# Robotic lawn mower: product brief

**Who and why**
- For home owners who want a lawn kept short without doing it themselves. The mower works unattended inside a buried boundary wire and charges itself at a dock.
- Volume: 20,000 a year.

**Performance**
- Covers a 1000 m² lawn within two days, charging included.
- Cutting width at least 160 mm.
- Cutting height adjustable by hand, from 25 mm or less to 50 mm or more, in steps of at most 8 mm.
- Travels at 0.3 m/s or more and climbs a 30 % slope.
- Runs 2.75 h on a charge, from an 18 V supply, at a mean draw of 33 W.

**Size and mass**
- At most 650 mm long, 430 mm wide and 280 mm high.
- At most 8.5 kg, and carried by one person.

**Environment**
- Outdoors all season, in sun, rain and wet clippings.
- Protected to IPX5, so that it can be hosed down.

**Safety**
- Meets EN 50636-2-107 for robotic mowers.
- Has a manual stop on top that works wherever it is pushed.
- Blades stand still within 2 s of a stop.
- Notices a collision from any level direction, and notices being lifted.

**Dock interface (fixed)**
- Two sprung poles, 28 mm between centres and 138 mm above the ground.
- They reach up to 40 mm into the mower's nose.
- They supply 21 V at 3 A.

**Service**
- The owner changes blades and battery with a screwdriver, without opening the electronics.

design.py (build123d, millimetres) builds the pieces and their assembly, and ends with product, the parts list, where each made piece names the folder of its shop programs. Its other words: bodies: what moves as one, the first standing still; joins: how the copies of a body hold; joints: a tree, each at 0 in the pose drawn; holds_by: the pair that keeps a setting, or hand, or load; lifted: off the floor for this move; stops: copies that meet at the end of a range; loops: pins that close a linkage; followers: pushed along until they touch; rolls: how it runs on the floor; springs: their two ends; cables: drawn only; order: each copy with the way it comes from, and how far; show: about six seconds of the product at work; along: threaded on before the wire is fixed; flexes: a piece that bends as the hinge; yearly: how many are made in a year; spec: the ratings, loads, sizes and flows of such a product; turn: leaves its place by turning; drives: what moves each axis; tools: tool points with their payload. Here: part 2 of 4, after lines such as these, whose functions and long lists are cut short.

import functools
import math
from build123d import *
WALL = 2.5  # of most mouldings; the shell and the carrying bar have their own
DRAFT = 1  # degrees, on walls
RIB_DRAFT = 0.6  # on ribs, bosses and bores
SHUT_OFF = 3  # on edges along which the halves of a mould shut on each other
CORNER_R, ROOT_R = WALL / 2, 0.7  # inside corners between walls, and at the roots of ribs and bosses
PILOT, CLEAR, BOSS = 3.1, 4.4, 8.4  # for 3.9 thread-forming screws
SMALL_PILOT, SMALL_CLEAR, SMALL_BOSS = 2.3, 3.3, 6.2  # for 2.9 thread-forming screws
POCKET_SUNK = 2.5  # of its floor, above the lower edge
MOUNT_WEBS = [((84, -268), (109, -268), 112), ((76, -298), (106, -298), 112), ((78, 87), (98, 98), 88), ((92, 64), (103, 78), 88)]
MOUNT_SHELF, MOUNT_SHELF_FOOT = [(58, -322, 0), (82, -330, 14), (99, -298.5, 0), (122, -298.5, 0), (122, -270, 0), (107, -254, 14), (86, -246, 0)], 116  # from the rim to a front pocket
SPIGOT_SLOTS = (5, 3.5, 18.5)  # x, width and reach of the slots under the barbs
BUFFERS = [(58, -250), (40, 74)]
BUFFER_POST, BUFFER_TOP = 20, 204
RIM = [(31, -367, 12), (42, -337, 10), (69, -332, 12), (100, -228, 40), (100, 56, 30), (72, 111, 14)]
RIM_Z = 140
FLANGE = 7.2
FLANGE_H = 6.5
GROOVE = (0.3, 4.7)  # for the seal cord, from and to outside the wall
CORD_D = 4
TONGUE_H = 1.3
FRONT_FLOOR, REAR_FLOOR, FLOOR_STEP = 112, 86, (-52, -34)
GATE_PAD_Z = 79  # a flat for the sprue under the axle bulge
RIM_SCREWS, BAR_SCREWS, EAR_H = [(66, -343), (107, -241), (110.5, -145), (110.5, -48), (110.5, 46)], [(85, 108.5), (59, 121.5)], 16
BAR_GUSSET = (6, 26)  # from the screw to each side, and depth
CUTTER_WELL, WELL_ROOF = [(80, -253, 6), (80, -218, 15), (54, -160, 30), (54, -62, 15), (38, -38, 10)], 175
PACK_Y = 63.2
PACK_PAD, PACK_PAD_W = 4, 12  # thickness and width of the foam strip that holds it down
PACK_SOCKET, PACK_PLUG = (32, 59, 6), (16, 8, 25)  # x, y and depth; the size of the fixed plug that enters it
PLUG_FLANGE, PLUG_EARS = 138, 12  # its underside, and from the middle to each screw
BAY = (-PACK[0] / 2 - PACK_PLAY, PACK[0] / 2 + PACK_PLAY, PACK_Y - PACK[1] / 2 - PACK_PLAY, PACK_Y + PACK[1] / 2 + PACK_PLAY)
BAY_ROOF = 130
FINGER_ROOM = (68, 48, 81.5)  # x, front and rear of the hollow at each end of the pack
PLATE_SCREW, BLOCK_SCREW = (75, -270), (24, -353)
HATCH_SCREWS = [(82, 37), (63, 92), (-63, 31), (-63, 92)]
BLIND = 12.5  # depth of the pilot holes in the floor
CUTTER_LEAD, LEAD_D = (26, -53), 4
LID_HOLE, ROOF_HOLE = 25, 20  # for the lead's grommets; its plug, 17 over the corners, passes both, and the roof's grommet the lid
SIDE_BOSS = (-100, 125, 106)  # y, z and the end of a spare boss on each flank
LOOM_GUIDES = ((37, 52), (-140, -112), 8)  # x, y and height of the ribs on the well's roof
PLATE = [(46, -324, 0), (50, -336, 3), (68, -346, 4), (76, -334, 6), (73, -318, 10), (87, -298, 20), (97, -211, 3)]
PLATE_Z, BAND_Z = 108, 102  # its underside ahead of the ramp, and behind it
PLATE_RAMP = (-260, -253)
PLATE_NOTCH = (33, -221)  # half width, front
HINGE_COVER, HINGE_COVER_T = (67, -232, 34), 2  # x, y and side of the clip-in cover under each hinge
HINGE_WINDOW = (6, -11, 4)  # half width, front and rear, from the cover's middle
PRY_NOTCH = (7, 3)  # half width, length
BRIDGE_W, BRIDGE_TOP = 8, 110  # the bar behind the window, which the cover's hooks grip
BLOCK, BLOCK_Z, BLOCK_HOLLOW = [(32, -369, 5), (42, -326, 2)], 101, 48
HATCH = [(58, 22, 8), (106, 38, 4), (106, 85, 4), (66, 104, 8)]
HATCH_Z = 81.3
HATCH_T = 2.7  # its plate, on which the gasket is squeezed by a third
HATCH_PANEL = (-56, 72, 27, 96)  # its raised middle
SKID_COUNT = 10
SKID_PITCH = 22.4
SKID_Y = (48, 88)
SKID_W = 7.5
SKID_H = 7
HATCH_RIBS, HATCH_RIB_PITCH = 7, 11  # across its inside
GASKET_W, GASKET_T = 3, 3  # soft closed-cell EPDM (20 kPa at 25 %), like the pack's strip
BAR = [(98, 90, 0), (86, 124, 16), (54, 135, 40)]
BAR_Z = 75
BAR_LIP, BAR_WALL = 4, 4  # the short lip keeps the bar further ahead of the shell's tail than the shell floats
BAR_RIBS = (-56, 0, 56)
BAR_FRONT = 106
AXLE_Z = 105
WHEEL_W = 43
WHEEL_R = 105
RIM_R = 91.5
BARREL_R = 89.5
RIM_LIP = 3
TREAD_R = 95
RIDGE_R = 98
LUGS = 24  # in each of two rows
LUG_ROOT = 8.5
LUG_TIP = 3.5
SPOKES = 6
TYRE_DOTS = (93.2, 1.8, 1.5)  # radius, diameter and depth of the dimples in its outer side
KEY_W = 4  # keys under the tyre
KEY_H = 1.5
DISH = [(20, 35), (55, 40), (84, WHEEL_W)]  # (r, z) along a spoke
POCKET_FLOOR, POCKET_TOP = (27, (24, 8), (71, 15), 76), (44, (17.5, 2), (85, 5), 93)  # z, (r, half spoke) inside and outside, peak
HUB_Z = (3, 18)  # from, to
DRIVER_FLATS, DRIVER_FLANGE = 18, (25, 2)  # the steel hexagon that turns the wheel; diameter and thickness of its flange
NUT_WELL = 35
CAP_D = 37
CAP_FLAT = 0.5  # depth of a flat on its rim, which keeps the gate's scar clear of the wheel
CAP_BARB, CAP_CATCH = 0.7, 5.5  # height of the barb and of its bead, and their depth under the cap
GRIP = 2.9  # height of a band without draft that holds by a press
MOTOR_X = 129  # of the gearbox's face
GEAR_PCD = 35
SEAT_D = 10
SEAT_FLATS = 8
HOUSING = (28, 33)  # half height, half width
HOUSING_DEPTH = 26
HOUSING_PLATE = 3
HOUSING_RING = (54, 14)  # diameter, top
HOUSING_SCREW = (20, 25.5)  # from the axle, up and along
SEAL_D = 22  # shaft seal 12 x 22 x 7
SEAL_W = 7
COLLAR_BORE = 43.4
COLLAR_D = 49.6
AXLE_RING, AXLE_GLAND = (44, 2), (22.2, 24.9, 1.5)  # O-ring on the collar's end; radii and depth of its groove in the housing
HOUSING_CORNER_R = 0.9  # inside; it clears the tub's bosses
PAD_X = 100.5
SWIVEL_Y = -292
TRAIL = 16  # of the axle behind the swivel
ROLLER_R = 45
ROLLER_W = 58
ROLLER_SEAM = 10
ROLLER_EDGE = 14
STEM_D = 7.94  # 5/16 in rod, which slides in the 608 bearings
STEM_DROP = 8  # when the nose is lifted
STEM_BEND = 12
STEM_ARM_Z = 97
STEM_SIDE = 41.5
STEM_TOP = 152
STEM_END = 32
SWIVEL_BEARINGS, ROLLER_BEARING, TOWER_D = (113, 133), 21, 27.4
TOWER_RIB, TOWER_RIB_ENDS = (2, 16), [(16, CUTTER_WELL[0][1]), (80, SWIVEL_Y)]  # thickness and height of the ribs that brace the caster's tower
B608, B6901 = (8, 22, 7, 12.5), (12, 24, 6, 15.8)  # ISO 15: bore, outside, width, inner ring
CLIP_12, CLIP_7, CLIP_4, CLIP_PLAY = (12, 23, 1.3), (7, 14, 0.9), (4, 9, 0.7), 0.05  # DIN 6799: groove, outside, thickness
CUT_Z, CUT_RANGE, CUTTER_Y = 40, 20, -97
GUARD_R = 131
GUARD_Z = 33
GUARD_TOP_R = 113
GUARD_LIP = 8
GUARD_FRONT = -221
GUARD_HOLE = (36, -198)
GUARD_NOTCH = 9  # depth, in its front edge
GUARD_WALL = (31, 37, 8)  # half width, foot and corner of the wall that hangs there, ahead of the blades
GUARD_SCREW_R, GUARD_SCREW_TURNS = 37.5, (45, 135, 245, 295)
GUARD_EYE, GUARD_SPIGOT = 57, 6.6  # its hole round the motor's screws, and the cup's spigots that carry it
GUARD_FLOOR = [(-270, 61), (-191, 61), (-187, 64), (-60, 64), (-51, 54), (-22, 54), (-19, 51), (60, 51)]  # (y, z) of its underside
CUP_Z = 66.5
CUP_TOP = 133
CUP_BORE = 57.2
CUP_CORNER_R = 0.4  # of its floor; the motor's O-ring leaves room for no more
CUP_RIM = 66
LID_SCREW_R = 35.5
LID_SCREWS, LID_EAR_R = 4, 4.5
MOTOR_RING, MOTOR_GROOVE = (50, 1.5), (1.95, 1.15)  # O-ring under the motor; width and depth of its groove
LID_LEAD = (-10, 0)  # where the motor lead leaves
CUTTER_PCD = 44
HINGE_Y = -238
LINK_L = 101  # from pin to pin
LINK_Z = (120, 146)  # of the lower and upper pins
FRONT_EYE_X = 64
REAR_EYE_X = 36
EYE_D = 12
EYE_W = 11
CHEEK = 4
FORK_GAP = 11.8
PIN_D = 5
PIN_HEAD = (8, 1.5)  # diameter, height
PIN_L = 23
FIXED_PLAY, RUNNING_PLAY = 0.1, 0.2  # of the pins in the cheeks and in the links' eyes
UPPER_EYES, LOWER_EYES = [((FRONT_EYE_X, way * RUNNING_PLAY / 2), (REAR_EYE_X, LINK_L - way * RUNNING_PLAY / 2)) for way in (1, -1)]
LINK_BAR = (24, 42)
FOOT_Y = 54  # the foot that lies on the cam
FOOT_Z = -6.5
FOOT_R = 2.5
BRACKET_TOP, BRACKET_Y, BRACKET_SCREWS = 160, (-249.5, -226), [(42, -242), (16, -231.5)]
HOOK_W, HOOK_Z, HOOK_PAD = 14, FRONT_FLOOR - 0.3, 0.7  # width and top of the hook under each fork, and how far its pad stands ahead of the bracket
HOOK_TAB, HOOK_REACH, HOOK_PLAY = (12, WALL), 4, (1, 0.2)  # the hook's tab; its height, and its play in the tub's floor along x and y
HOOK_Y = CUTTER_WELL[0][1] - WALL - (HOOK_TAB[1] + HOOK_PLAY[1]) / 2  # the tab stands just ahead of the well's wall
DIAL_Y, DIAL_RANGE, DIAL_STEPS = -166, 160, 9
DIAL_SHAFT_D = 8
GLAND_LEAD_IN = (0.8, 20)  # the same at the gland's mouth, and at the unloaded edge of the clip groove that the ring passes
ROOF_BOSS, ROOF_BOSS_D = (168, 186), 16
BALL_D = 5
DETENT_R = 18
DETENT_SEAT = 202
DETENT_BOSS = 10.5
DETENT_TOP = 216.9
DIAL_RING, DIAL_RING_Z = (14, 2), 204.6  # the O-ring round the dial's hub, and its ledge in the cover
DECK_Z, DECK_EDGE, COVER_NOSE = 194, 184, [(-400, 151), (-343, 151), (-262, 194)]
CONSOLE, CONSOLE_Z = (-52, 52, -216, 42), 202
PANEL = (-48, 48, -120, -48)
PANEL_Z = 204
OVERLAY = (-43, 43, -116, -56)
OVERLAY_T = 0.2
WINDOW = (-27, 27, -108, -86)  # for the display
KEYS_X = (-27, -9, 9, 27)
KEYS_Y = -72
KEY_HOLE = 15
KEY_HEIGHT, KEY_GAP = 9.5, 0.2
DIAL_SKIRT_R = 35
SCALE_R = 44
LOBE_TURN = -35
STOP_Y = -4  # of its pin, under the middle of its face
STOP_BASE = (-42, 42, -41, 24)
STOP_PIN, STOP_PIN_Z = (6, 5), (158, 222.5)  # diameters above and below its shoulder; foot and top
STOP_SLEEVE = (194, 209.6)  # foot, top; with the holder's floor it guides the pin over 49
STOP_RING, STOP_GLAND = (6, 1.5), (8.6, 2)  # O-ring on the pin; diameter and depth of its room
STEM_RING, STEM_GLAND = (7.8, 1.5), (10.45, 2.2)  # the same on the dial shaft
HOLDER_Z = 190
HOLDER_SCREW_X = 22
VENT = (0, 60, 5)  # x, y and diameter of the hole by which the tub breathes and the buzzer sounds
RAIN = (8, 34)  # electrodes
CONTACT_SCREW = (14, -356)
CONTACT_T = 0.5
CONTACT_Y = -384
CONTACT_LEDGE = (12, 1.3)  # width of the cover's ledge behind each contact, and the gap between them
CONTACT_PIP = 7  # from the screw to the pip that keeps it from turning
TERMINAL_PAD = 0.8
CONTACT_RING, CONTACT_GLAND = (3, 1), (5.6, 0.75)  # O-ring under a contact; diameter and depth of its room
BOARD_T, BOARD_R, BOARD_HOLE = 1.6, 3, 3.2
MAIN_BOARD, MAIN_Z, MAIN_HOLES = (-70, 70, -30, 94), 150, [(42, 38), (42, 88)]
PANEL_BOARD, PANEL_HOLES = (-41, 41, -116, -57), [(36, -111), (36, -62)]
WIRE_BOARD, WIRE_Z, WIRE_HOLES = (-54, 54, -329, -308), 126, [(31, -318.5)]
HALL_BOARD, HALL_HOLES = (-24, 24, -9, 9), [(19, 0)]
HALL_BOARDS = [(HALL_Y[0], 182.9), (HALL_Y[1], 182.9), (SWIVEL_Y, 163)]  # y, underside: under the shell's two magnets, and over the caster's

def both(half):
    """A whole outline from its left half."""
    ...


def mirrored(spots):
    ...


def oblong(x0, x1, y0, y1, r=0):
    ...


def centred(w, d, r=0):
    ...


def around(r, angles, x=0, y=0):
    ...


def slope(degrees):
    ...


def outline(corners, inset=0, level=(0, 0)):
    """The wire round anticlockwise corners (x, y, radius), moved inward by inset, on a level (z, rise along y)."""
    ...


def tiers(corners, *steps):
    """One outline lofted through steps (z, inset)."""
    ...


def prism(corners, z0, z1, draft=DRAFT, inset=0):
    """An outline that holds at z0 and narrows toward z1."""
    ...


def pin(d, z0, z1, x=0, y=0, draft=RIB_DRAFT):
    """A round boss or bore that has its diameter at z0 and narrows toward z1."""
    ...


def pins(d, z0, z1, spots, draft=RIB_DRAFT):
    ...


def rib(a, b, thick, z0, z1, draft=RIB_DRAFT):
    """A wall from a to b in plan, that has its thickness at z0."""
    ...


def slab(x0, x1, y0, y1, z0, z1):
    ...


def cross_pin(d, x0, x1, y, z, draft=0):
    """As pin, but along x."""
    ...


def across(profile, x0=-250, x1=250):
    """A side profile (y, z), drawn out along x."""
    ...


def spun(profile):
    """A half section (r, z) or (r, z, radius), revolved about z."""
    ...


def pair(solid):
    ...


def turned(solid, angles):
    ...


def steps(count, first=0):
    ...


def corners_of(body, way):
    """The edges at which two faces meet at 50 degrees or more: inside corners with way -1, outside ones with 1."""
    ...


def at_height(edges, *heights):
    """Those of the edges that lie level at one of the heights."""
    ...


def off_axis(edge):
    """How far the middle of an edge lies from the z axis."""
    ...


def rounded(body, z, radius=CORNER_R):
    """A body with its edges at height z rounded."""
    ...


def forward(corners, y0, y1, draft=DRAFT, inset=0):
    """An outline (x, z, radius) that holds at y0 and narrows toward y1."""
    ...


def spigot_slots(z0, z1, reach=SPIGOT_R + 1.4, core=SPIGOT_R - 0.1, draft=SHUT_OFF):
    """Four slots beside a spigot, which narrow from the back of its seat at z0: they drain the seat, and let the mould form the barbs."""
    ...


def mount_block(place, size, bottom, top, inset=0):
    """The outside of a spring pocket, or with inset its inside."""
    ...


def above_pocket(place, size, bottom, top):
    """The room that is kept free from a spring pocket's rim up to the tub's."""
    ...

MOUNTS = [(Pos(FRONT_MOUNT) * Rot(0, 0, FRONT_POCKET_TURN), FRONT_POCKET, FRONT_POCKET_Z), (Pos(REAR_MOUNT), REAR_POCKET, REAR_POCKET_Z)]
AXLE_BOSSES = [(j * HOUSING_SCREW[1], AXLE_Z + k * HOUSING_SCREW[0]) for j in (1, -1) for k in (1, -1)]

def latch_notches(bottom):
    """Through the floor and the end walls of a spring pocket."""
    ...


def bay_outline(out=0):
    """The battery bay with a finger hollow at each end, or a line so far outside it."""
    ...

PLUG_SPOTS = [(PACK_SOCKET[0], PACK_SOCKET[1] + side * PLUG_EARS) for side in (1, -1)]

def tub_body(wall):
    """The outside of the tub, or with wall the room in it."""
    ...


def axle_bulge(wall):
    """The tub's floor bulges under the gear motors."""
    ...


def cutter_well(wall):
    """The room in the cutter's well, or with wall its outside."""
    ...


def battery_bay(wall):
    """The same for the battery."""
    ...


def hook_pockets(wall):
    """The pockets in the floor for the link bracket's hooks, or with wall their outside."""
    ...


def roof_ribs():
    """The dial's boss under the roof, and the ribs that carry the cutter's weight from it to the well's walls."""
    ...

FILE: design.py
def tub_room():
    """The room in the tub, less all that stands on its floor."""
    floor = FRONT_FLOOR + WALL
    with BuildPart() as room:
        add(tub_body(WALL))
        add([cutter_well(WALL), battery_bay(WALL)], mode=Mode.SUBTRACT)
        fillet([edge for edge in corners_of(room.part, 1) if edge.center().Z < RIM_Z - 1], CORNER_R)
        add(pin(TOWER_D, RIM_Z, floor - 1, 0, SWIVEL_Y, -RIB_DRAFT), mode=Mode.SUBTRACT)
        for end in mirrored(TOWER_RIB_ENDS):
            add(rib((0, SWIVEL_Y), end, TOWER_RIB[0], floor - 1, floor + TOWER_RIB[1]), mode=Mode.SUBTRACT)
        add(hook_pockets(WALL), mode=Mode.SUBTRACT)
        fillet([edge for edge in corners_of(room.part, 1) if edge.center().Z < RIM_Z - 1], ROOT_R)
        add(pins(BOSS, floor - 1, FRONT_FLOOR + BLIND + 2, mirrored([PLATE_SCREW, BLOCK_SCREW])), mode=Mode.SUBTRACT)
        add(pins(BOSS, REAR_FLOOR, REAR_FLOOR + BLIND + 2, HATCH_SCREWS), mode=Mode.SUBTRACT)
        add(pins(SMALL_BOSS, WIRE_Z, floor - 1, mirrored(WIRE_HOLES), -RIB_DRAFT), mode=Mode.SUBTRACT)
        add(axle_bulge(WALL))
    return room.part


def axle_seat():
    """Pad, collar and bosses for the left axle housing."""
    w, h = HOUSING[1] - 2, HOUSING[0] - 2
    with BuildPart() as seat:
        add(Solid.extrude(Face(Wire.make_polygon([(PAD_X - 3, -w, AXLE_Z - h), (PAD_X, -w, AXLE_Z - h), (PAD_X, -w, RIM_Z - 2), (PAD_X - 3.8, -w, RIM_Z - 2)])), (0, 2 * w, 0)))
        add(cross_pin(COLLAR_D, MOTOR_X, PAD_X - 1, 0, AXLE_Z, -RIB_DRAFT))
        fillet(corners_of(seat.part, -1), ROOT_R)
        for y, z in AXLE_BOSSES:
            add(cross_pin(BOSS - 0.4, MOTOR_X, PAD_X - 1, y, z, -RIB_DRAFT))
            add(Plane.YZ * rib((y * 0.72, AXLE_Z + (z - AXLE_Z) * 0.72), (y, z), 3, PAD_X - 1, MOTOR_X - 4))
            add(cross_pin(PILOT, MOTOR_X, PAD_X + 0.5, y, z, RIB_DRAFT), mode=Mode.SUBTRACT)
    return seat.part


def rim_ears():
    """The left side's screw ears, each tied to the wall: by a rib for the cover, by two gussets for the carrying bar."""
    rim, (apart, deep), ears = outline(both(RIM)), BAR_GUSSET, []
    for x, y in RIM_SCREWS + BAR_SCREWS:
        wall = rim.closest_points(Vertex(x, y, 0))[0]
        place, reach = Plane(wall, x_dir=Vector(x, y) - wall, z_dir=(0, 0, 1)), (Vector(x, y) - wall).length
        if (x, y) in RIM_SCREWS:
            ear = [pin(BOSS + 0.4, RIM_Z, RIM_Z - EAR_H, reach), rib((-1.5, 0), (reach - 2, 0), 2.2, RIM_Z, RIM_Z - EAR_H)]
        else:
            slant = Solid.extrude(Face(Wire.make_polygon([(-2, -20, RIM_Z), (reach, -20, RIM_Z), (reach, -20, RIM_Z - FLANGE_H), (0, -20, RIM_Z - deep), (-2, -20, RIM_Z - deep)])), (0, 40, 0))
            ear = [prism([(FLANGE - 2, -apart - 1.3, 0), (reach - 1, -apart - 1.3, 1), (reach + BOSS / 2 + 0.2, -2.5, 3), (reach + BOSS / 2 + 0.2, 2.5, 3), (reach - 1, apart + 1.3, 1), (FLANGE - 2, apart + 1.3, 0)],
                         RIM_Z, RIM_Z - FLANGE_H, RIB_DRAFT), *(rib((-2, side * apart), (reach - 2, side * apart), 2.4, RIM_Z, RIM_Z - deep) & slant for side in (1, -1))]
        ears += [place * part for part in ear]
    return ears


@functools.cache
def make_tub():
    floor, roof = FRONT_FLOOR + WALL, WELL_ROOF + WALL
    with BuildPart() as tub:
        add([tub_body(0), prism(both(RIM), RIM_Z, RIM_Z - FLANGE_H, inset=-FLANGE)])
        fillet(corners_of(tub.part, -1), CORNER_R)
        add([web for a, b, z in MOUNT_WEBS for web in pair(rib(a, b, 3, RIM_Z, z))])
        fillet(corners_of(tub.part, -1), ROOT_R)
        add([axle_bulge(0), pin(12, REAR_FLOOR, GATE_PAD_Z, draft=10)])
        add([side for ear in rim_ears() for side in pair(ear)])
        add(pair(prism(MOUNT_SHELF, RIM_Z, MOUNT_SHELF_FOOT, RIB_DRAFT) - rounded(prism(MOUNT_SHELF, MOUNT_SHELF_FOOT, RIM_Z - WALL, RIB_DRAFT, WALL), RIM_Z - WALL)))
        for place, size, (bottom, top) in MOUNTS:
            z = bottom + POCKET_SUNK + WALL
            add(pair(mount_block(place, size, bottom, top)))
            add(pair(above_pocket(place, size, bottom, top)), mode=Mode.SUBTRACT)
            add(pair(rounded(mount_block(place, size, z, top, WALL), z)) + pair(mount_block(place, size, z - WALL, bottom, WALL - 0.3)), mode=Mode.SUBTRACT)
            add([side for gap in spigot_slots(bottom, z, SPIGOT_SLOTS[2], draft=0) + latch_notches(bottom) for side in pair(place * gap)], mode=Mode.SUBTRACT)
        add(pair(axle_seat()))
        y, z, end = SIDE_BOSS
        add(pair(cross_pin(BOSS, end, RIM[3][0] - 1, y, z, -RIB_DRAFT) - cross_pin(PILOT, end, RIM[3][0], y, z)))
        # the cutter's well and the battery bay open downward
        add(cutter_well(WALL) & slab(-100, 100, -300, 0, floor, roof))
        add([tub_room(), cutter_well(0), battery_bay(0)], mode=Mode.SUBTRACT)
        add(Pos(PACK_SOCKET[:2]) * prism(centred(*PACK_PLUG[:2]), BAY_ROOF, BAY_ROOF + WALL, 0, -0.4), mode=Mode.SUBTRACT)
        add(pins(SMALL_BOSS, PLUG_FLANGE, BAY_ROOF + 1, PLUG_SPOTS, -RIB_DRAFT))
        add(pins(SMALL_PILOT, PLUG_FLANGE, BAY_ROOF + 1.5, PLUG_SPOTS, 0), mode=Mode.SUBTRACT)
        add(pins(BOSS, BRACKET_TOP, WELL_ROOF + 1, mirrored(BRACKET_SCREWS), -RIB_DRAFT))
        add([pin(ROOF_BOSS_D, WELL_ROOF + 1, ROOF_BOSS[1], 0, DIAL_Y), roof_ribs()])
        add(pins(SMALL_BOSS, MAIN_Z, BAY_ROOF + 1, mirrored(MAIN_HOLES), -RIB_DRAFT))
        add(pair(rib((10, CUTTER_WELL[-1][1] + 1), (10, -25), 2.8, REAR_FLOOR + 1, MAIN_Z)))  # ledges under the main board's front edge
        xs, ys, high = LOOM_GUIDES
        add([guide for x in xs for y in ys for guide in pair(rib((x, y - 6), (x, y + 6), 2, roof - 1, roof + high))])
        # seal groove, seats and holes
        add(prism(both(RIM), RIM_Z, RIM_Z - CORD_D, inset=-GROOVE[1]) - prism(both(RIM), RIM_Z, RIM_Z - CORD_D, -DRAFT, -GROOVE[0]), mode=Mode.SUBTRACT)
        add(pair(cross_pin(COLLAR_BORE, MOTOR_X, PAD_X - 7, 0, AXLE_Z, RIB_DRAFT)), mode=Mode.SUBTRACT)
        add(pin(B608[1] - 2.6, FRONT_FLOOR, RIM_Z, 0, SWIVEL_Y), mode=Mode.SUBTRACT)
        add([Pos(0, SWIVEL_Y) * seat(B608[1], *z) for z in ((FRONT_FLOOR, SWIVEL_BEARINGS[0] + B608[2]), (RIM_Z, SWIVEL_BEARINGS[1]))], mode=Mode.SUBTRACT)
        (bore, deep), (lead, angle), mouth = STEM_GLAND, GLAND_LEAD_IN, ROOF_BOSS[1]
        add([pin(DIAL_SHAFT_D + 0.25, *ROOF_BOSS, 0, DIAL_Y, 0), pin(bore, mouth, mouth - deep, 0, DIAL_Y, 0), pin(bore, mouth - lead, mouth, 0, DIAL_Y, -angle)], mode=Mode.SUBTRACT)
        add([pin(ROOF_HOLE, WELL_ROOF, roof, *CUTTER_LEAD, 0), *hook_pockets(0)], mode=Mode.SUBTRACT)
        add(pins(PILOT, RIM_Z, RIM_Z - EAR_H + 1.5, mirrored(RIM_SCREWS), 0) + pins(CLEAR, RIM_Z, RIM_Z - FLANGE_H, mirrored(BAR_SCREWS), 0), mode=Mode.SUBTRACT)
        add(pins(PILOT, FRONT_FLOOR, FRONT_FLOOR + BLIND, mirrored([PLATE_SCREW, BLOCK_SCREW]), 0) + pins(PILOT, REAR_FLOOR, REAR_FLOOR + BLIND, HATCH_SCREWS, 0), mode=Mode.SUBTRACT)
        add(pins(PILOT, BRACKET_TOP, WELL_ROOF, mirrored(BRACKET_SCREWS), 0), mode=Mode.SUBTRACT)
        add(pins(SMALL_PILOT, MAIN_Z, BAY_ROOF + WALL, mirrored(MAIN_HOLES), 0) + pins(SMALL_PILOT, WIRE_Z, floor, mirrored(WIRE_HOLES), 0), mode=Mode.SUBTRACT)
    return tub.part


def seat(d, mouth, floor):
    """A light press seat for a bearing or seal: a lead-in, a drafted bore, and a band that grips."""
    r, way = d / 2 - 0.03, math.copysign(1, floor - mouth)
    wide = r + (abs(floor - mouth) - GRIP - 0.5) * slope(RIB_DRAFT)
    profile = [(0, mouth), (wide + 0.5, mouth), (wide, mouth + way / 2), (r, floor - way * GRIP), (r, floor), (0, floor)]
    return spun(profile if way > 0 else profile[::-1])


def cover_body(wall):
    lean = (DECK_EDGE - RIM_Z) * slope(2 * DRAFT)
    with BuildPart() as body:
        add(tiers(both(RIM), (RIM_Z, wall), (DECK_EDGE - wall / 4, lean + wall), (DECK_Z - wall, lean + 6 + wall / 2)))
        add(across([(y + wall / 4, z - wall) for y, z in COVER_NOSE[:2]] + [(COVER_NOSE[2][0] + wall / 4 + 8.1, DECK_Z - wall + 4.3), (COVER_NOSE[0][0], DECK_Z + 5)]), mode=Mode.SUBTRACT)
        add(prism(oblong(*CONSOLE, 14), CONSOLE_Z - wall, DECK_Z - wall - 1, -25, wall * 0.65))
        add(prism(oblong(*PANEL, 12), PANEL_Z - wall, CONSOLE_Z - wall - 0.5, -40, wall / 2 + 1))
    return body.part


OVERLAY_OUTLINE = oblong(*OVERLAY, 8)
PANEL_BOARD_TOP = PANEL_Z - OVERLAY_T - KEY_GAP - KEY_HEIGHT
HALL_SPOTS = [(x, y, z) for y, z in HALL_BOARDS for x, _ in mirrored(HALL_HOLES)]
HOLDER_SPOTS = mirrored([(HOLDER_SCREW_X, STOP_Y)])
DETENT_Y = DIAL_Y - DETENT_R
NOSE_TOP = COVER_NOSE[0][1]
CONTACT_PIPS = mirrored([(CONTACT_SCREW[0], CONTACT_SCREW[1] + CONTACT_PIP)])


@functools.cache
def make_cover():
    under, ring = CONSOLE_Z - WALL, CONSOLE_Z + 1
    middle, room = sum(GROOVE) / 2, cover_body(WALL)
    with BuildPart() as cover:
        add(cover_body(0))
        add(prism(both(RIM), RIM_Z, RIM_Z + WALL, inset=-FLANGE))
        fillet(at_height(corners_of(cover.part, -1), RIM_Z + WALL, DECK_Z, CONSOLE_Z), CORNER_R)
        add(pins(BOSS + 0.4, RIM_Z, RIM_Z + WALL, mirrored(RIM_SCREWS + BAR_SCREWS)))
        wide, gap = CONTACT_LEDGE
        add(pair(Pos(CONTACT_SCREW[0], 0) * prism(oblong(-wide / 2, wide / 2, CONTACT_Y + CONTACT_T + gap, RIM[0][1] - 4, 2), RIM_Z, RIM_Z + WALL)))
        add(room.fillet(CORNER_R, [edge for edge in corners_of(room, 1) if edge.center().Z > RIM_Z + 1]), mode=Mode.SUBTRACT)
        add(prism(both(RIM), RIM_Z, RIM_Z - TONGUE_H, 5, -middle - 1) - prism(both(RIM), RIM_Z, RIM_Z - TONGUE_H, -5, -middle + 1))
        add(pins(CLEAR, RIM_Z, RIM_Z + WALL, mirrored(RIM_SCREWS + BAR_SCREWS), 0), mode=Mode.SUBTRACT)
        # dial: scale ring with its ticks, the collar for its O-ring and the detent's boss
        add(pin(2 * SCALE_R, CONSOLE_Z, ring, 0, DIAL_Y, 30))
        for a in range(DIAL_STEPS):
            turn = [LOBE_TURN - DIAL_RANGE + a * 2 * DIAL_RANGE / (DIAL_STEPS - 1)]
            add(rib(*around(DIAL_SKIRT_R + 2, turn, 0, DIAL_Y), *around(SCALE_R - 2, turn, 0, DIAL_Y), 1.2, ring, ring - 0.4, 10), mode=Mode.SUBTRACT)
        bore, cord = DIAL_RING
        add([pin(bore + 8, CONSOLE_Z, ring + 6, 0, DIAL_Y), pin(DETENT_BOSS + 0.2, CONSOLE_Z, DETENT_TOP, 0, DETENT_Y)])
        add(pin(bore + 0.8, under, DIAL_RING_Z, 0, DIAL_Y), mode=Mode.SUBTRACT)
        add([pin(bore + 1.7 * cord, DIAL_RING_Z, ring + 6, 0, DIAL_Y, -RIB_DRAFT), pin(BALL_D + 0.2, DETENT_TOP, DETENT_SEAT, 0, DETENT_Y)], mode=Mode.SUBTRACT)
        # panel
        add(prism(OVERLAY_OUTLINE, PANEL_Z - OVERLAY_T, PANEL_Z, 0, -0.2), mode=Mode.SUBTRACT)
        add([prism(oblong(*WINDOW, 2), PANEL_Z, under, 0), *pins(KEY_HOLE, PANEL_Z, under, [(x, KEYS_Y) for x in KEYS_X], 0)], mode=Mode.SUBTRACT)
        # stop button: its sleeve, and the curb that keeps it from turning
        foot, top = STOP_SLEEVE
        add([pin(STOP_GLAND[0] + 4.4, CONSOLE_Z - 1, top, 0, STOP_Y), pin(STOP_PIN[0] + 5, under + 1, foot, 0, STOP_Y)])
        add([pin(STOP_PIN[0] + 0.45, foot, top, 0, STOP_Y), pin(STOP_GLAND[0], top, top - STOP_GLAND[1], 0, STOP_Y, 0)], mode=Mode.SUBTRACT)
        add(pair(rib((STOP_BASE[1] - WALL - 1.9, STOP_Y - 13), (STOP_BASE[1] - WALL - 1.9, STOP_Y + 15), 2, CONSOLE_Z - 1, CONSOLE_Z + 4)))
        for spots, z, top in ((mirrored(PANEL_HOLES), PANEL_BOARD_TOP, PANEL_Z - WALL), (HOLDER_SPOTS, HOLDER_Z, under)):
            add(pins(SMALL_BOSS, z, top + 0.5, spots, -RIB_DRAFT))
            add(pins(SMALL_PILOT, z, top + 0.3, spots, 0), mode=Mode.SUBTRACT)
        inside = cover_body(WALL - 0.5)
        add([(pin(SMALL_BOSS, z + BOARD_T, DECK_Z, x, y, -RIB_DRAFT) & inside) - pin(SMALL_PILOT, z + BOARD_T, z + BOARD_T + 7, x, y, 0) for x, y, z in HALL_SPOTS])
        # posts for the shell's buffers
        add(pins(BUFFER_POST, BUFFER_TOP, DECK_Z - 1, mirrored(BUFFERS), -RIB_DRAFT))
        add(pins(BUFFER_POST - 2 * WALL, DECK_Z - WALL, BUFFER_TOP - WALL, mirrored(BUFFERS)), mode=Mode.SUBTRACT)
        fillet(at_height(corners_of(cover.part, -1), DECK_Z, BUFFER_TOP - WALL), CORNER_R)
        add(pins(2.8, NOSE_TOP - 1, NOSE_TOP + 1.5, CONTACT_PIPS))
        for spot, z in ((CONTACT_SCREW, NOSE_TOP), (RAIN, CONSOLE_Z)):
            add(pins(7.4, z - 1, z - WALL - TERMINAL_PAD, mirrored([spot])))
            add(pins(3.2, z, z - WALL - TERMINAL_PAD, mirrored([spot]), 0), mode=Mode.SUBTRACT)
        add(pins(CONTACT_GLAND[0], NOSE_TOP, NOSE_TOP - CONTACT_GLAND[1], mirrored([CONTACT_SCREW]), 0), mode=Mode.SUBTRACT)
        add(pin(VENT[2], DECK_Z, DECK_Z - WALL, *VENT[:2], 0), mode=Mode.SUBTRACT)
    return cover.part


def make_seal_cord():
    with BuildPart() as cord:
        path = outline(both(RIM), -sum(GROOVE) / 2, (RIM_Z - CORD_D / 2, 0))
        with BuildSketch(Plane(path @ 0, z_dir=path % 0)):
            Circle(CORD_D / 2)
        sweep(path=path)
    return cord.part


def plate_body(wall):
    """The plate filled in, or with wall the room in it."""
    (y0, y1), front = PLATE_RAMP, PLATE[2][1] - 5
    under = across([(front, BAND_Z), (y1 + wall / 3, BAND_Z), (y1 + wall / 3, BAND_Z + wall), (y0 + wall / 3, PLATE_Z + wall), (front, PLATE_Z + wall)] if wall else [(front, BAND_Z), (y1, BAND_Z), (y0, PLATE_Z), (front, PLATE_Z)])
    return prism(both(PLATE), FRONT_FLOOR, BAND_Z + wall, inset=0.8 * wall) - under


def plate_mouth():
    """Its rear edge has no rim: the lower link swings there."""
    x, y, _ = PLATE[-1]
    return prism(oblong(-x + 7, x - 7, y - 10, y + 10), FRONT_FLOOR, BAND_Z + WALL, SHUT_OFF)


def plate_notch():
    half, front = PLATE_NOTCH
    return prism(oblong(-half, half, front, 0, 1), BAND_Z, FRONT_FLOOR, -SHUT_OFF)


HINGE_SEAT = BAND_Z + HINGE_COVER_T
HINGE_COVERS = [Pos(x, y) for x, y in mirrored([HINGE_COVER[:2]])]

def make_front_plate():
    side, (_, front, rear), (pry, reach) = HINGE_COVER[2], HINGE_WINDOW, PRY_NOTCH
    frame_top, bar = HINGE_SEAT + WALL, BRIDGE_W / 2
    with BuildPart() as plate:
        add(plate_body(0))
        add(rounded(plate_body(WALL), BAND_Z + WALL), mode=Mode.SUBTRACT)
        fillet(at_height(corners_of(plate.part, -1), PLATE_Z + WALL), ROOT_R)
        fillet(at_height(plate.edges(), PLATE_Z).sort_by(Axis.Y)[-1], CORNER_R)
        add([plate_mouth(), plate_notch()], mode=Mode.SUBTRACT)
        add(pins(BOSS, PLATE_Z + 1, FRONT_FLOOR, mirrored([PLATE_SCREW])))
        add([pin(B608[1] + 2, PLATE_Z, PLATE_Z + WALL, 0, SWIVEL_Y, 0), *pins(CLEAR, PLATE_Z, FRONT_FLOOR, mirrored([PLATE_SCREW]), 0)], mode=Mode.SUBTRACT)
        for place in HINGE_COVERS:  # a rebated opening with a bridge across it
            add(place * prism(oblong(-side / 2 - 2.4, side / 2 + 2.4, -side / 2 - reach - 2.4, side / 2 + 2.4, 4), BAND_Z + 1.5, frame_top))
            add([place * prism(centred(side + 0.8, side + 0.8, 3.4), BAND_Z, HINGE_SEAT), place * prism(oblong(-pry, pry, -side / 2 - reach, 0), BAND_Z - 1, HINGE_SEAT),
                 place * prism(centred(side - 4, side - 4, 2), frame_top, HINGE_SEAT)], mode=Mode.SUBTRACT)
            add([place * prism(centred(BRIDGE_W, side), HINGE_SEAT, frame_top), place * prism(oblong(-bar, bar, front - 1, rear + 1), HINGE_SEAT, BRIDGE_TOP, RIB_DRAFT)])
            add([place * prism(oblong(-bar + 1.7, bar - 1.7, y, y + 5.5, 0.8), HINGE_SEAT, BRIDGE_TOP - 1.7) for y in (front + 1, rear - 6.5)], mode=Mode.SUBTRACT)
    return plate.part


def make_hinge_cover():
    """Its origin lies on the ground, under its middle; a hook at each side of its window snaps over the plate's bridge."""
    half, front, rear = HINGE_WINDOW
    middle, tip, catch = (front + rear) / 2, BRIDGE_W / 2 - 0.6, BRIDGE_TOP + 0.1
    hook = [(half + 0.1, HINGE_SEAT, 0), (half + 1.4, HINGE_SEAT, 0), (half + 1.1, catch + 2.3, 0), (tip + 1.6, catch + 2.3, 0), (tip, catch + 0.5, 0), (tip, catch, 0), (half, catch, 0)]
    with BuildPart() as cover:
        add(prism(centred(HINGE_COVER[2], HINGE_COVER[2], 3), HINGE_SEAT, BAND_Z))
        add(prism(oblong(-half - 0.1, half + 0.1, front, rear), HINGE_SEAT, BAND_Z, -DRAFT), mode=Mode.SUBTRACT)
        add(pair(forward(hook, middle + 5, middle - 5, 0) & prism(oblong(0, 2 * half, middle - 4, middle + 4), HINGE_SEAT, catch + 3, SHUT_OFF)))
    return cover.part


def block_body(wall):
    corners = [(x, y, max(r, 1.6 * wall)) for x, y, r in BLOCK]
    return prism(both(corners), FRONT_FLOOR, BLOCK_Z + wall, inset=wall) - pin(2 * (BLOCK_HOLLOW + wall), FRONT_FLOOR, BLOCK_Z, 0, SWIVEL_Y, -DRAFT)


def make_nose_block():
    with BuildPart() as block:
        add(block_body(0))
        add(block_body(WALL), mode=Mode.SUBTRACT)
        add(pins(BOSS + 4, BLOCK_Z + 1, FRONT_FLOOR, mirrored([BLOCK_SCREW])))
        fillet(corners_of(block.part, -1), CORNER_R)
        add(pins(BOSS, BLOCK_Z, FRONT_FLOOR - 4, mirrored([BLOCK_SCREW])) + pins(CLEAR, BLOCK_Z, FRONT_FLOOR, mirrored([BLOCK_SCREW]), 0), mode=Mode.SUBTRACT)
    return block.part


def make_battery_hatch():
    top = HATCH_Z + HATCH_T
    skids = [(k - (SKID_COUNT - 1) / 2) * SKID_PITCH for k in range(SKID_COUNT)]
    runs = [oblong(x - SKID_W / 2, x + SKID_W / 2, SKID_Y[0] - abs(x) / 25, SKID_Y[1] - abs(x) / 14, 3) for x in skids]
    rows = [PACK_Y + (k - HATCH_RIBS // 2) * HATCH_RIB_PITCH for k in range(HATCH_RIBS)]
    reach, front, rear = FINGER_ROOM
    ends = [((reach if front < y < rear else BAY[1]) - 1, y) for y in rows]
    with BuildPart() as hatch:
        add(prism(both(HATCH), REAR_FLOOR, HATCH_Z))
        add(prism(oblong(*HATCH_PANEL, 16), HATCH_Z + 0.5, HATCH_Z - 1, 30))
        add([prism(run, HATCH_Z + 0.5, HATCH_Z - SKID_H, 6) for run in runs])
        ribs = [rib((-x, y), (x, y), WALL, HATCH_Z - SKID_H, REAR_FLOOR) & hatch.part for x, y in ends]
        add(prism(both(HATCH), REAR_FLOOR, top, inset=WALL), mode=Mode.SUBTRACT)
        add([prism(run, top, HATCH_Z - SKID_H + WALL, 3, 2.2) for run in runs], mode=Mode.SUBTRACT)
        add(pins(BOSS + 1.5, top - 1, REAR_FLOOR, HATCH_SCREWS))
        add(pair(rib((SKID_PITCH, rows[0]), (SKID_PITCH, rows[-1]), 2, top - 1, REAR_FLOOR)))
        add(ribs)  # the pack lies on these; they bridge the skids' hollows, and keep the hatch flat on its gasket
        add(pins(BOSS, HATCH_Z - 2, HATCH_Z + 0.7, HATCH_SCREWS) + pins(CLEAR, HATCH_Z, REAR_FLOOR, HATCH_SCREWS, 0), mode=Mode.SUBTRACT)
    return hatch.part


def flat(corners, thick, holes=(), hole_d=0):
    """A piece of sheet that lies on z = 0."""
    with BuildPart() as sheet:
        extrude(Face(outline(corners)), thick, dir=(0, 0, 1))
        if holes:
            with Locations(*holes):
                Hole(hole_d / 2)
    return sheet.part


GASKET_OUTSIDE, GASKET_WINDOW = bay_outline(0.5 + GASKET_W), bay_outline(0.5)


def make_hatch_gasket():
    with BuildPart() as gasket:
        extrude(Face(outline(GASKET_OUTSIDE), [outline(GASKET_WINDOW)]), GASKET_T, dir=(0, 0, 1))
    return gasket.part


BATTERY_PAD = oblong(-PACK_PAD_W / 2, PACK_PAD_W / 2, BAY[2] + 10, BAY[3] - 10, 4)


def make_battery_pad():
    return flat(BATTERY_PAD, PACK_PAD)


def bar_body(wall=0):
    """The carrying bar's outside, filled in."""
    return prism(both(BAR), BAR_Z, RIM_Z - FLANGE_H, inset=wall)


def bar_front():
    """All that lies ahead of the bar's two ends."""
    return across([(60, 60), (BAR_FRONT + (RIM_Z - 60) * slope(SHUT_OFF), 60), (BAR_FRONT, RIM_Z), (60, RIM_Z)])


def make_carrying_bar():
    top = RIM_Z - FLANGE_H
    with BuildPart() as bar:
        add(bar_body())
        add(prism(both(BAR), BAR_Z, BAR_Z + 3.5, 10, -BAR_LIP))
        fillet(corners_of(bar.part, -1), CORNER_R)
        for x in BAR_RIBS:
            y = BAR[-1][1] - abs(x) / 28
            add(rib((x, y - 3), (x, y + BAR_LIP), 3, BAR_Z + 1, top) & across([(y - 3, BAR_Z), (y + BAR_LIP - 1, BAR_Z), (y - 3, BAR_Z + 50)]))
        add(bar_body(BAR_WALL), mode=Mode.SUBTRACT)
        add(bar_front(), mode=Mode.SUBTRACT)
        add(pins(BOSS, top, top - 17, mirrored(BAR_SCREWS)))
        x, y = BAR_SCREWS[1]
        add(pair(rib((x, y), (x, y + 9.5), 2.5, top, top - 17)))
        add(pins(PILOT, top, top - 15, mirrored(BAR_SCREWS)), mode=Mode.SUBTRACT)
    return bar.part


BEARING_SHOULDER = 2 + B6901[2]
GEAR_HOLES = around(GEAR_PCD / 2, steps(4, 45))


def make_axle_housing():
    """z runs outward from the gear motor's face."""
    box, ring_d, ring_top = oblong(-HOUSING[0], HOUSING[0], -HOUSING[1], HOUSING[1], 5), *HOUSING_RING
    shoulder = BEARING_SHOULDER
    with BuildPart() as housing:
        add(prism(box, -HOUSING_DEPTH, HOUSING_PLATE, RIB_DRAFT))
        fillet(housing.edges().group_by(Axis.Z)[-1], 1.5)
        add(rounded(prism(box, -HOUSING_DEPTH, 0, RIB_DRAFT, 2.3), 0, HOUSING_CORNER_R), mode=Mode.SUBTRACT)
        add(pin(ring_d, HOUSING_PLATE - 1, ring_top))
        add(pin(ring_d - 2 * WALL, ring_top, HOUSING_PLATE), mode=Mode.SUBTRACT)
        add(pin(B6901[1] + 4.8, HOUSING_PLATE, shoulder + 1.5 + SEAL_W))
        add(turned(rib((13, 0), (ring_d / 2 - 1, 0), 2, HOUSING_PLATE - 1, ring_top - 1), steps(4)))
        fillet([edge for edge in corners_of(housing.part, -1) if off_axis(edge) < ring_d / 2 - 1], ROOT_R)
        add([seat(B6901[1], 0, shoulder), pin(SEAL_D - 2, shoulder, shoulder + 2, draft=0), seat(SEAL_D, shoulder + 1.5 + SEAL_W, shoulder + 1.5)], mode=Mode.SUBTRACT)
        inner, outer, deep = AXLE_GLAND
        add(spun([(inner, -1), (outer, -1), (outer, deep), (inner, deep)]), mode=Mode.SUBTRACT)
        add(pins(5.9, HOUSING_PLATE, HOUSING_PLATE + 1, GEAR_HOLES, 0), mode=Mode.SUBTRACT)  # flat seats for the screws' heads
        with Locations((0, 0, HOUSING_PLATE)):
            with Locations(*GEAR_HOLES):
                Hole(1.7, HOUSING_PLATE)
            with GridLocations(2 * HOUSING_SCREW[0], 2 * HOUSING_SCREW[1], 2, 2):
                Hole(CLEAR / 2, HOUSING_PLATE)
    return housing.part


def spoke_pocket(wall):
    """The hollow between two spokes, or with wall the bulge that it makes behind."""
    def loop(z, inner, outer, peak):
        (x0, y0), (x1, y1) = [tuple(Vector(r, -w).rotate(Axis.Z, 180 / SPOKES))[:2] for r, w in (inner, outer)]
        return outline([(x0, -y0, 4), (x1, -y1, 5), (peak, 0, peak * 0.6), (x1, y1, 5), (x0, y0, 4)], -wall * 0.8, (z - wall, 0))

    return Solid.make_loft([loop(*POCKET_FLOOR), loop(*POCKET_TOP)], ruled=True)


def barrel():
    """What the tyre is moulded on: a drum with keys and a lip."""
    lip = WHEEL_W - RIM_LIP
    key = rib((BARREL_R - 2, 0), (BARREL_R + KEY_H, 0), KEY_W, lip, 0)
    return pin(2 * BARREL_R, lip, 0).fuse(pin(2 * RIM_R, lip, WHEEL_W, draft=0), *turned(key, steps(SPOKES, 180 / SPOKES)))


def double_d(d, flats, z0, z1):
    return pin(d, z0, z1, draft=0) & slab(-flats / 2, flats / 2, -d, d, z0, z1)


def hexagon(flats, r):
    return [(x, y, r) for x, y in around(flats / math.sqrt(3), steps(6))]


HUB_FOOT = HUB_Z[0] + DRIVER_FLANGE[1]


def make_wheel_driver():
    """It takes the gear motor's torque from two flats, and the nut's grip."""
    with BuildPart() as driver:
        add(pin(DRIVER_FLANGE[0], HUB_Z[0], HUB_FOOT, draft=0))
        extrude(Face(outline(hexagon(DRIVER_FLATS, 1), level=(HUB_FOOT, 0))), HUB_Z[1] - HUB_FOOT, dir=(0, 0, 1))
        add(double_d(SEAT_D + 0.1, SEAT_FLATS + 0.1, *HUB_Z), mode=Mode.SUBTRACT)
    return driver.part


def make_wheel():
    lip, hub_top = WHEEL_W - RIM_LIP, DISH[0][1]
    inside = BARREL_R - WALL
    with BuildPart() as room:
        add(spun([(0, 0), (inside, 0), (inside - 0.5, WHEEL_W - WALL), *[(r, z - WALL) for r, z in reversed(DISH)], (0, hub_top - WALL)]))
        add(turned(spoke_pocket(WALL), steps(SPOKES)), mode=Mode.SUBTRACT)
        add([pin(NUT_WELL + 2 * WALL, hub_top, HUB_Z[1] - 3), prism(hexagon(DRIVER_FLATS + 6.4, 3), HUB_Z[1], HUB_FOOT, RIB_DRAFT)], mode=Mode.SUBTRACT)
        add(turned(rib((DRIVER_FLATS / 2 + 3, 0), (BARREL_R - 1, 0), 2.1, lip + 1, 8), steps(SPOKES)), mode=Mode.SUBTRACT)
        add(turned(rib((50, 0), (BARREL_R - 1, 0), 2.1, lip + 1, 12), steps(2 * SPOKES, 90 / SPOKES)), mode=Mode.SUBTRACT)
        add(pin(102, lip, 11) - pin(98, lip, 11, draft=-RIB_DRAFT), mode=Mode.SUBTRACT)
    with BuildPart() as wheel:
        add(barrel())
        add(spun([(0, hub_top), *DISH, (DISH[-1][0], WHEEL_W + 1), (0, WHEEL_W + 1)]), mode=Mode.SUBTRACT)
        add(turned(spoke_pocket(0), steps(SPOKES)), mode=Mode.SUBTRACT)
        add(room.part, mode=Mode.SUBTRACT)
        well, ledge = NUT_WELL / 2, hub_top - 1.5
        catch, bead = ledge - CAP_CATCH, well - CAP_BARB
        add(spun([(0, HUB_Z[1]), (well - 0.15, HUB_Z[1]), (well, catch - CAP_BARB), (bead, catch), (bead + 0.02, catch + 0.8), (well, catch + 2.8), (well + 0.05, ledge),
                  (CAP_D / 2 + 0.2, ledge), (CAP_D / 2 + 0.2, WHEEL_W), (0, WHEEL_W)]), mode=Mode.SUBTRACT)
        add(prism(hexagon(DRIVER_FLATS + 0.2, 0.8), HUB_Z[1], HUB_FOOT, -RIB_DRAFT), mode=Mode.SUBTRACT)
    return wheel.part


def make_tyre():
    middle = WHEEL_W / 2
    lug = [(TREAD_R - 1, -LUG_ROOT / 2, 0), (WHEEL_R, -LUG_TIP / 2, 1), (WHEEL_R, LUG_TIP / 2, 1), (TREAD_R - 1, LUG_ROOT / 2, 0)]
    with BuildPart() as tyre:
        add(spun([(0, 0), (TREAD_R - 0.3, 0), (TREAD_R, middle - 1.8), (RIDGE_R - 0.1, middle - 1.5), (RIDGE_R, middle), (RIDGE_R - 0.1, middle + 1.5), (TREAD_R, middle + 1.8), (TREAD_R - 0.3, WHEEL_W), (0, WHEEL_W)]))
        add(turned(prism(lug, middle, WHEEL_W, RIB_DRAFT), steps(LUGS)) + turned(prism(lug, middle, 0, RIB_DRAFT), steps(LUGS, 180 / LUGS)))
        r, d, deep = TYRE_DOTS
        add([barrel(), *pins(d, WHEEL_W, WHEEL_W - deep, around(r, steps(SPOKES, 180 / SPOKES)), 3)], mode=Mode.SUBTRACT)
    return tyre.part


CAP_TONGUE = NUT_WELL / 2 - CAP_BARB - 0.1  # outer radius


def make_hub_cap():
    """Its underside lies on z = 0; four barbed tongues snap behind the bead in the wheel."""
    r, out, catch = CAP_D / 2, CAP_TONGUE, -CAP_CATCH
    section = [(out - 1.5, 1), (out - 1.3, catch - 2.6), (out - 0.3, catch - 2.6), (out + CAP_BARB, catch - CAP_BARB), (out, catch), (out, 1)]
    with BuildPart() as cap:
        add(spun([(0, 0), (r, 0), (r - 0.1, 2, 0.8), (13.5, 2), (12.5, 1.4), (0, 1.8)]))
        add(prism(oblong(-r, r, r - CAP_FLAT, 2 * r), 0, WALL, -DRAFT), mode=Mode.SUBTRACT)
        add([spun(section) & prism(oblong(-r, r, y - 3.5, y + 3.5), 1, catch - 3) for y in (7, -7)])
    return cap.part


def roller_profile(wall, end):
    """(r, z) from the seam to the rounded shoulder of one half."""
    way = math.copysign(1, end)
    return [(ROLLER_R - wall, ROLLER_SEAM), (ROLLER_R - wall - abs(end - ROLLER_SEAM) * 0.035, end - way * wall, ROLLER_EDGE - wall)]


def roller_half(way):
    end, wall, hub = way * ROLLER_W / 2, 3, B608[1] / 2 + WALL
    shoulder = way * ROLLER_BEARING
    body = [(0, ROLLER_SEAM), *roller_profile(0, end), (0, end)]
    room = [(8.5, ROLLER_SEAM), *roller_profile(wall, end), (hub + 0.1, end - way * wall), (hub, shoulder - way * WALL), (8.9, shoulder - way * WALL)]
    with BuildPart() as hollow:
        add(spun(room[::way]))
        add(turned(rib((5, 0), (ROLLER_R, 0), 2, end, ROLLER_SEAM + way * 3), steps(6)), mode=Mode.SUBTRACT)
    with BuildPart() as half:
        add(spun(body[::way]))
        add([hollow.part, seat(B608[1], end, shoulder), pin(13.4, shoulder, ROLLER_SEAM), pin(17, end, shoulder - way * 0.5, draft=0)], mode=Mode.SUBTRACT)
        step = ROLLER_R - wall / 2  # the wide half's tongue locates the narrow one for welding
        if way < 0:
            add(spun([(ROLLER_R - wall, ROLLER_SEAM), (step, ROLLER_SEAM), (step - 0.1, ROLLER_SEAM + 2), (ROLLER_R - wall + 0.1, ROLLER_SEAM + 2)]))
        else:
            add(pin(2 * step + 0.1, ROLLER_SEAM, ROLLER_SEAM + 2.1) - pin(40, ROLLER_SEAM, ROLLER_SEAM + 3), mode=Mode.SUBTRACT)
    return half.part


def make_wide_roller_half():
    return roller_half(-1)


def make_narrow_roller_half():
    return roller_half(1)


STEM_PATH = [(0, 0, STEM_TOP), (0, 0, STEM_ARM_Z), (STEM_SIDE, 0, STEM_ARM_Z), (STEM_SIDE, TRAIL, ROLLER_R), (-STEM_END, TRAIL, ROLLER_R)]
STEM_GROOVES, AXLE_GROOVE = (SWIVEL_BEARINGS[0] - CLIP_7[2] - CLIP_PLAY, SWIVEL_BEARINGS[1] + B608[2] + STEM_DROP), ROLLER_BEARING + B608[2]


def clip_groove(clip, z):
    """A DIN 6799 groove that starts at z."""
    return spun([(clip[0] / 2, z), (clip[0], z), (clip[0], z + clip[2] + CLIP_PLAY), (clip[0] / 2, z + clip[2] + CLIP_PLAY)])


def make_caster_stem():
    """Its origin lies on the ground, on the swivel axis."""
    with BuildPart() as stem:
        with BuildLine() as path:
            FilletPolyline(*STEM_PATH, radius=STEM_BEND)
        with BuildSketch(Plane.XY.offset(STEM_TOP)):
            Circle(STEM_D / 2)
        sweep(path=path.line)
        ends = stem.faces().filter_by(GeomType.PLANE)
        chamfer([face.edge() for face in ends], 0.5)
        add([clip_groove(CLIP_7, z) for z in STEM_GROOVES], mode=Mode.SUBTRACT)
        add(Pos(0, TRAIL, ROLLER_R) * Rot(0, 90, 0) * clip_groove(CLIP_7, AXLE_GROOVE), mode=Mode.SUBTRACT)
    return stem.part


# The cutter's pieces have their origins on the ground, on its axis.
def horseshoe(r):
    """A half round of radius r behind the cutter's axis, with straight sides that run forward."""
    front = GUARD_FLOOR[0][0] - CUTTER_Y + 10
    return [Edge.make_line((r, front), (r, 0)), Edge.make_three_point_arc((r, 0), (0, r), (-r, 0)), Edge.make_line((-r, 0), (-r, front)), Edge.make_line((-r, front), (r, front))]


def guard_body(wall):
    """The guard filled in, or with wall the room under it."""
    top, foot = CUP_Z + 1, GUARD_R - GUARD_LIP
    rows = [(GUARD_Z - 1, foot + 1), (GUARD_Z + 2, foot - 1.5), (top, GUARD_TOP_R - wall - 0.4)] if wall else [(GUARD_Z, GUARD_R), (GUARD_Z + 2.5, GUARD_R - 0.5), (GUARD_Z + 3.5, foot + 0.7), (top, GUARD_TOP_R - 0.3)]
    floor = [(y - CUTTER_Y, z) for y, z in GUARD_FLOOR]
    roof = floor if wall else [(y + math.copysign(1.2, y) * (abs(y) < 150), z + WALL) for y, z in floor]
    with BuildPart() as body:
        add(Solid.make_loft([Pos(0, 0, z) * Wire(horseshoe(r)) for z, r in rows], ruled=True))
        add(across([*roof, (roof[-1][0], 90), (roof[0][0], 90)]), mode=Mode.SUBTRACT)
        if not wall:
            y = GUARD_FRONT - CUTTER_Y
            ahead = both([(160, y - 60, 0), (160, y, 0), (55, y, 8), (38, y + GUARD_NOTCH, 30)])
            add([prism(ahead, GUARD_FLOOR[0][1], GUARD_Z - 2, 3), prism(ahead, GUARD_FLOOR[0][1], top, -3)], mode=Mode.SUBTRACT)
    return body.part


def guard_mouth():
    """What is cut from the front ends of the side walls."""
    y, roof = GUARD_FRONT - CUTTER_Y, GUARD_FLOOR[0][1] - 1
    return across([(y - 12, GUARD_Z - 1), (y + 22, GUARD_Z - 1), (y + 1, roof), (y - 9, roof)])


GUARD_SPOTS = around(GUARD_SCREW_R, GUARD_SCREW_TURNS)


def make_guard():
    (half, foot, corner), y, roof = GUARD_WALL, GUARD_FRONT + GUARD_NOTCH - CUTTER_Y, GUARD_FLOOR[0][1]
    face = [(-half, foot, corner), (half, foot, corner), (half + 1.5, roof, 0), (-half - 1.5, roof, 0)]
    with BuildPart() as guard:
        add(guard_body(0))
        add([guard_body(WALL), guard_mouth()], mode=Mode.SUBTRACT)
        add(forward(face, y + 5, y - 1, 0) & rib((-2 * half, y + 1.5), (2 * half, y + 1.5), 3, roof, foot))
        with Locations((0, 0, CUP_Z)):
            Hole(GUARD_EYE / 2, 4)
            with Locations(*GUARD_SPOTS):
                Hole(GUARD_SPIGOT / 2 + 0.3, 4)
            with Locations(*mirrored([(GUARD_HOLE[0], GUARD_HOLE[1] - CUTTER_Y)])):
                Hole(6.5, 8)
    return guard.part


def fork_cheeks(x):
    return [x + side * (FORK_GAP + CHEEK) / 2 for side in (1, -1)]


PIVOT_Y = HINGE_Y + LINK_L
LID_SPOTS = around(LID_SCREW_R, steps(LID_SCREWS))


def make_motor_cup():
    y, back = PIVOT_Y - CUTTER_Y, PIVOT_Y - CUTTER_Y + 11
    outer, inner = fork_cheeks(REAR_EYE_X)
    low, high, half = LINK_Z[0] - 7, LINK_Z[1] + 7, CHEEK / 2 + 0.1
    fork = [(inner - half, y - 7, 0), (inner + half, y - 7, 0), (inner + half, back - 1.5, CORNER_R), (outer - half, back - 1.5, CORNER_R),
            (outer - half, y - 7, 0), (outer + half, y - 7, 0), (outer + half, back + 1.5, 0), (inner - half, back + 1.5, 0)]
    with BuildPart() as cup:
        add(pin(CUP_BORE + 2 * WALL, CUP_TOP, CUP_Z, draft=DRAFT))
        # cored tubes for the guard; its washers bear on their spigots, so that the soft guard is not in the screws' grip
        add(pins(BOSS + 1.4, CUP_TOP, CUP_Z, GUARD_SPOTS) + pins(GUARD_SPIGOT, CUP_Z, CUP_Z - WALL, GUARD_SPOTS))
        add(turned(rib((CUP_BORE / 2, 0), (GUARD_SCREW_R, 0), 3.4, CUP_TOP, CUP_Z), GUARD_SCREW_TURNS))
        add(pair(prism(fork, CUP_TOP, low, RIB_DRAFT)))
        add(pair(rib((inner + 1, back), (inner - 2, -12), 3, CUP_TOP, low)) + pair(rib((outer, back), (CUP_BORE / 2, -4), 3, CUP_TOP, low)))
        fillet([edge for edge in corners_of(cup.part, -1) if abs((edge % 0.5).Z) > 0.9], ROOT_R)
        add(pair(prism(fork, CUP_TOP, high, RIB_DRAFT)))
        add(pin(CUP_RIM, CUP_TOP, CUP_TOP - 4))
        add(pins(SMALL_BOSS + 0.6, CUP_TOP, CUP_TOP - 10, LID_SPOTS))
        add(pins(6, CUP_TOP, CUP_Z + 13.5, GUARD_SPOTS) + pins(PILOT, CUP_Z - WALL, CUP_Z + 11.5, GUARD_SPOTS), mode=Mode.SUBTRACT)
        add([rounded(pin(CUP_BORE, CUP_TOP, CUP_Z + WALL, draft=DRAFT), CUP_Z + WALL, CUP_CORNER_R), pin(CUP_BORE + 4.6, CUP_TOP, CUP_TOP - 1.5, draft=0)], mode=Mode.SUBTRACT)
        add([hole for z in LINK_Z for hole in pair(cross_pin(PIN_D + FIXED_PLAY, inner - CHEEK, outer + CHEEK, y, z))], mode=Mode.SUBTRACT)
        add(pins(SMALL_PILOT, CUP_TOP, CUP_TOP - 8.5, LID_SPOTS, 0), mode=Mode.SUBTRACT)
        r, (wide, deep), floor = MOTOR_RING[0] / 2, MOTOR_GROOVE, CUP_Z + WALL
        add(spun([(r, floor - deep), (r + wide, floor - deep), (r + wide, floor), (r, floor)]), mode=Mode.SUBTRACT)
        with Locations((0, 0, floor)):
            Hole(9, WALL)
            with PolarLocations(CUTTER_PCD / 2, 4, 45):
                Hole(2.15, WALL)
    return cup.part


def make_motor_lid():
    with BuildPart() as lid:
        with BuildSketch(Plane.XY.offset(CUP_TOP)):
            Circle(CUP_RIM / 2)
            with Locations(*LID_SPOTS):
                Circle(LID_EAR_R)
        extrude(amount=WALL)
        add(pin(CUP_BORE - 0.3, CUP_TOP, CUP_TOP - 4, draft=2) - pin(CUP_BORE - 4.3, CUP_TOP, CUP_TOP - 4, draft=-2))
        with Locations((0, 0, CUP_TOP + WALL)):
            with Locations(*LID_SPOTS):
                Hole(SMALL_CLEAR / 2, WALL)
            with Locations(LID_LEAD):
                Hole(LID_HOLE / 2, WALL)
    return lid.part


def link(eyes, nose):
    """Its origin lies on the front hinge."""
    half, web = EYE_D / 2, 1.5
    run = [(FRONT_EYE_X, 4), (FRONT_EYE_X, 16), (REAR_EYE_X, LINK_L - 18), (REAR_EYE_X, LINK_L - 4)]

    def arm_x(y):
        return FRONT_EYE_X + (REAR_EYE_X - FRONT_EYE_X) * (y - run[1][1]) / (run[2][1] - run[1][1])

    def strip(width):
        return [(x + width / 2, y, 0) for x, y in run] + [(x - width / 2, y, 0) for x, y in reversed(run)]

    with BuildPart() as part:
        for way in (1, -1):
            add(pair(prism(strip(EYE_W - 1), 0, way * web, 3)) + pair(prism(strip(3.6), 0, way * (half - 0.5), 2)))
            add(prism(both([(arm_x(y), y, 0) for y in LINK_BAR]), 0, way * web, 3))
            add([rib((-arm_x(y), y), (arm_x(y), y), 3, 0, way * (half - 0.5), 2) for y in LINK_BAR])
            if nose:
                add(rib((0, LINK_BAR[0]), (0, FOOT_Y), 4, 0, way * (half - 0.5), 2))
                add(pin(2 * FOOT_R + 0.2, 0, FOOT_Z if way < 0 else half - 0.5, 0, FOOT_Y, 0.9))
        if nose:
            with Locations((0, FOOT_Y, FOOT_Z)):
                Sphere(FOOT_R)
        for x, y in eyes:
            add(pair(cross_pin(EYE_D, x - EYE_W / 2, x + EYE_W / 2, y, 0)))
            add(pair(cross_pin(PIN_D + RUNNING_PLAY, x - EYE_W / 2, x + EYE_W / 2, y, 0)), mode=Mode.SUBTRACT)
    return part.part


def make_upper_link():
    return link(UPPER_EYES, True)


def make_lower_link():
    return link(LOWER_EYES, False)


def hook_strip(y0, y1, foot):
    """The width of the left hook and of the pad above it, which narrows downward."""
    low, high = (HOOK_W / 2 + (z - HOOK_Z) * slope(SHUT_OFF) for z in (foot, BRACKET_TOP + 1))
    return Pos(FRONT_EYE_X, 0) * forward(both([(low, foot, 0), (high, BRACKET_TOP + 1, 0)]), y0, y1, 0)


def bracket_hook():
    """It reaches under the well's front wall, and its tab holds the bracket's foot fore and aft."""
    pad, rear, nose, under = BRACKET_Y[0] - HOOK_PAD, BRACKET_Y[0] + 3, HOOK_Y - HOOK_TAB[1] / 2, HOOK_Z - WALL
    lean, top = slope(RIB_DRAFT), HOOK_Z + HOOK_REACH
    side = [(rear, BRACKET_TOP, 0), (pad, BRACKET_TOP, 0), (pad - (BRACKET_TOP - HOOK_Z) * lean, HOOK_Z, CORNER_R), (nose, HOOK_Z, 0), (nose + lean, HOOK_Z - 1, 0),
            (nose + WALL - 1, under, 0), (rear - (BRACKET_TOP - under) * lean, under, CORNER_R)]
    tab = tiers(centred(*HOOK_TAB), (HOOK_Z, 0), (top - 1, (HOOK_REACH - 1) * lean), (top, 0.6))
    return (Plane.YZ * prism(side, 0, 2 * FRONT_EYE_X, 0)) & hook_strip(rear + 1, nose - 1, under - 1), Pos(FRONT_EYE_X, HOOK_Y) * tab


def make_link_bracket():
    (front, rear), under = BRACKET_Y, BRACKET_TOP - 3
    outer, inner = fork_cheeks(FRONT_EYE_X)
    wide, foot = outer + CHEEK / 2 + 0.4, LINK_Z[0] - 7
    with BuildPart() as bracket:
        add(prism(oblong(-wide - 0.5, wide + 0.5, front - 0.4, rear, 2), BRACKET_TOP, under))
        add(rib((-outer, front + 1.6), (outer, front + 1.6), 3.2, under + 1, foot))
        for x in (outer, inner):
            add(pair(rib((x, front), (x, HINGE_Y + 8), CHEEK + 0.4, under + 1, foot)))
        fillet([edge for edge in corners_of(bracket.part, -1) if abs(edge.center().X) < outer and front + 2 < edge.center().Y < HINGE_Y + 7], CORNER_R)
        add([side for part in bracket_hook() for side in pair(part)])
        add(pins(BOSS - 0.4, under, foot, mirrored(BRACKET_SCREWS), 0), mode=Mode.SUBTRACT)  # flat seats for the screws' heads
        add([cross_pin(PIN_D + FIXED_PLAY, -80, 80, HINGE_Y, z) for z in LINK_Z], mode=Mode.SUBTRACT)
        add(pins(CLEAR, BRACKET_TOP, under, mirrored(BRACKET_SCREWS), 0), mode=Mode.SUBTRACT)
    return bracket.part


PIN_GRIP = FORK_GAP + 2 * CHEEK + 0.4


def make_link_pin():
    """Its head bears on z = 0."""
    r, (head_d, head_h) = PIN_D / 2, PIN_HEAD
    with BuildPart() as link_pin:
        add(spun([(0, -head_h), (head_d / 2, -head_h, 0.5), (head_d / 2, 0), (r, 0), (r, PIN_L - 0.5), (r - 0.5, PIN_L), (0, PIN_L)]))
        add(clip_groove(CLIP_4, PIN_GRIP), mode=Mode.SUBTRACT)
    return link_pin.part
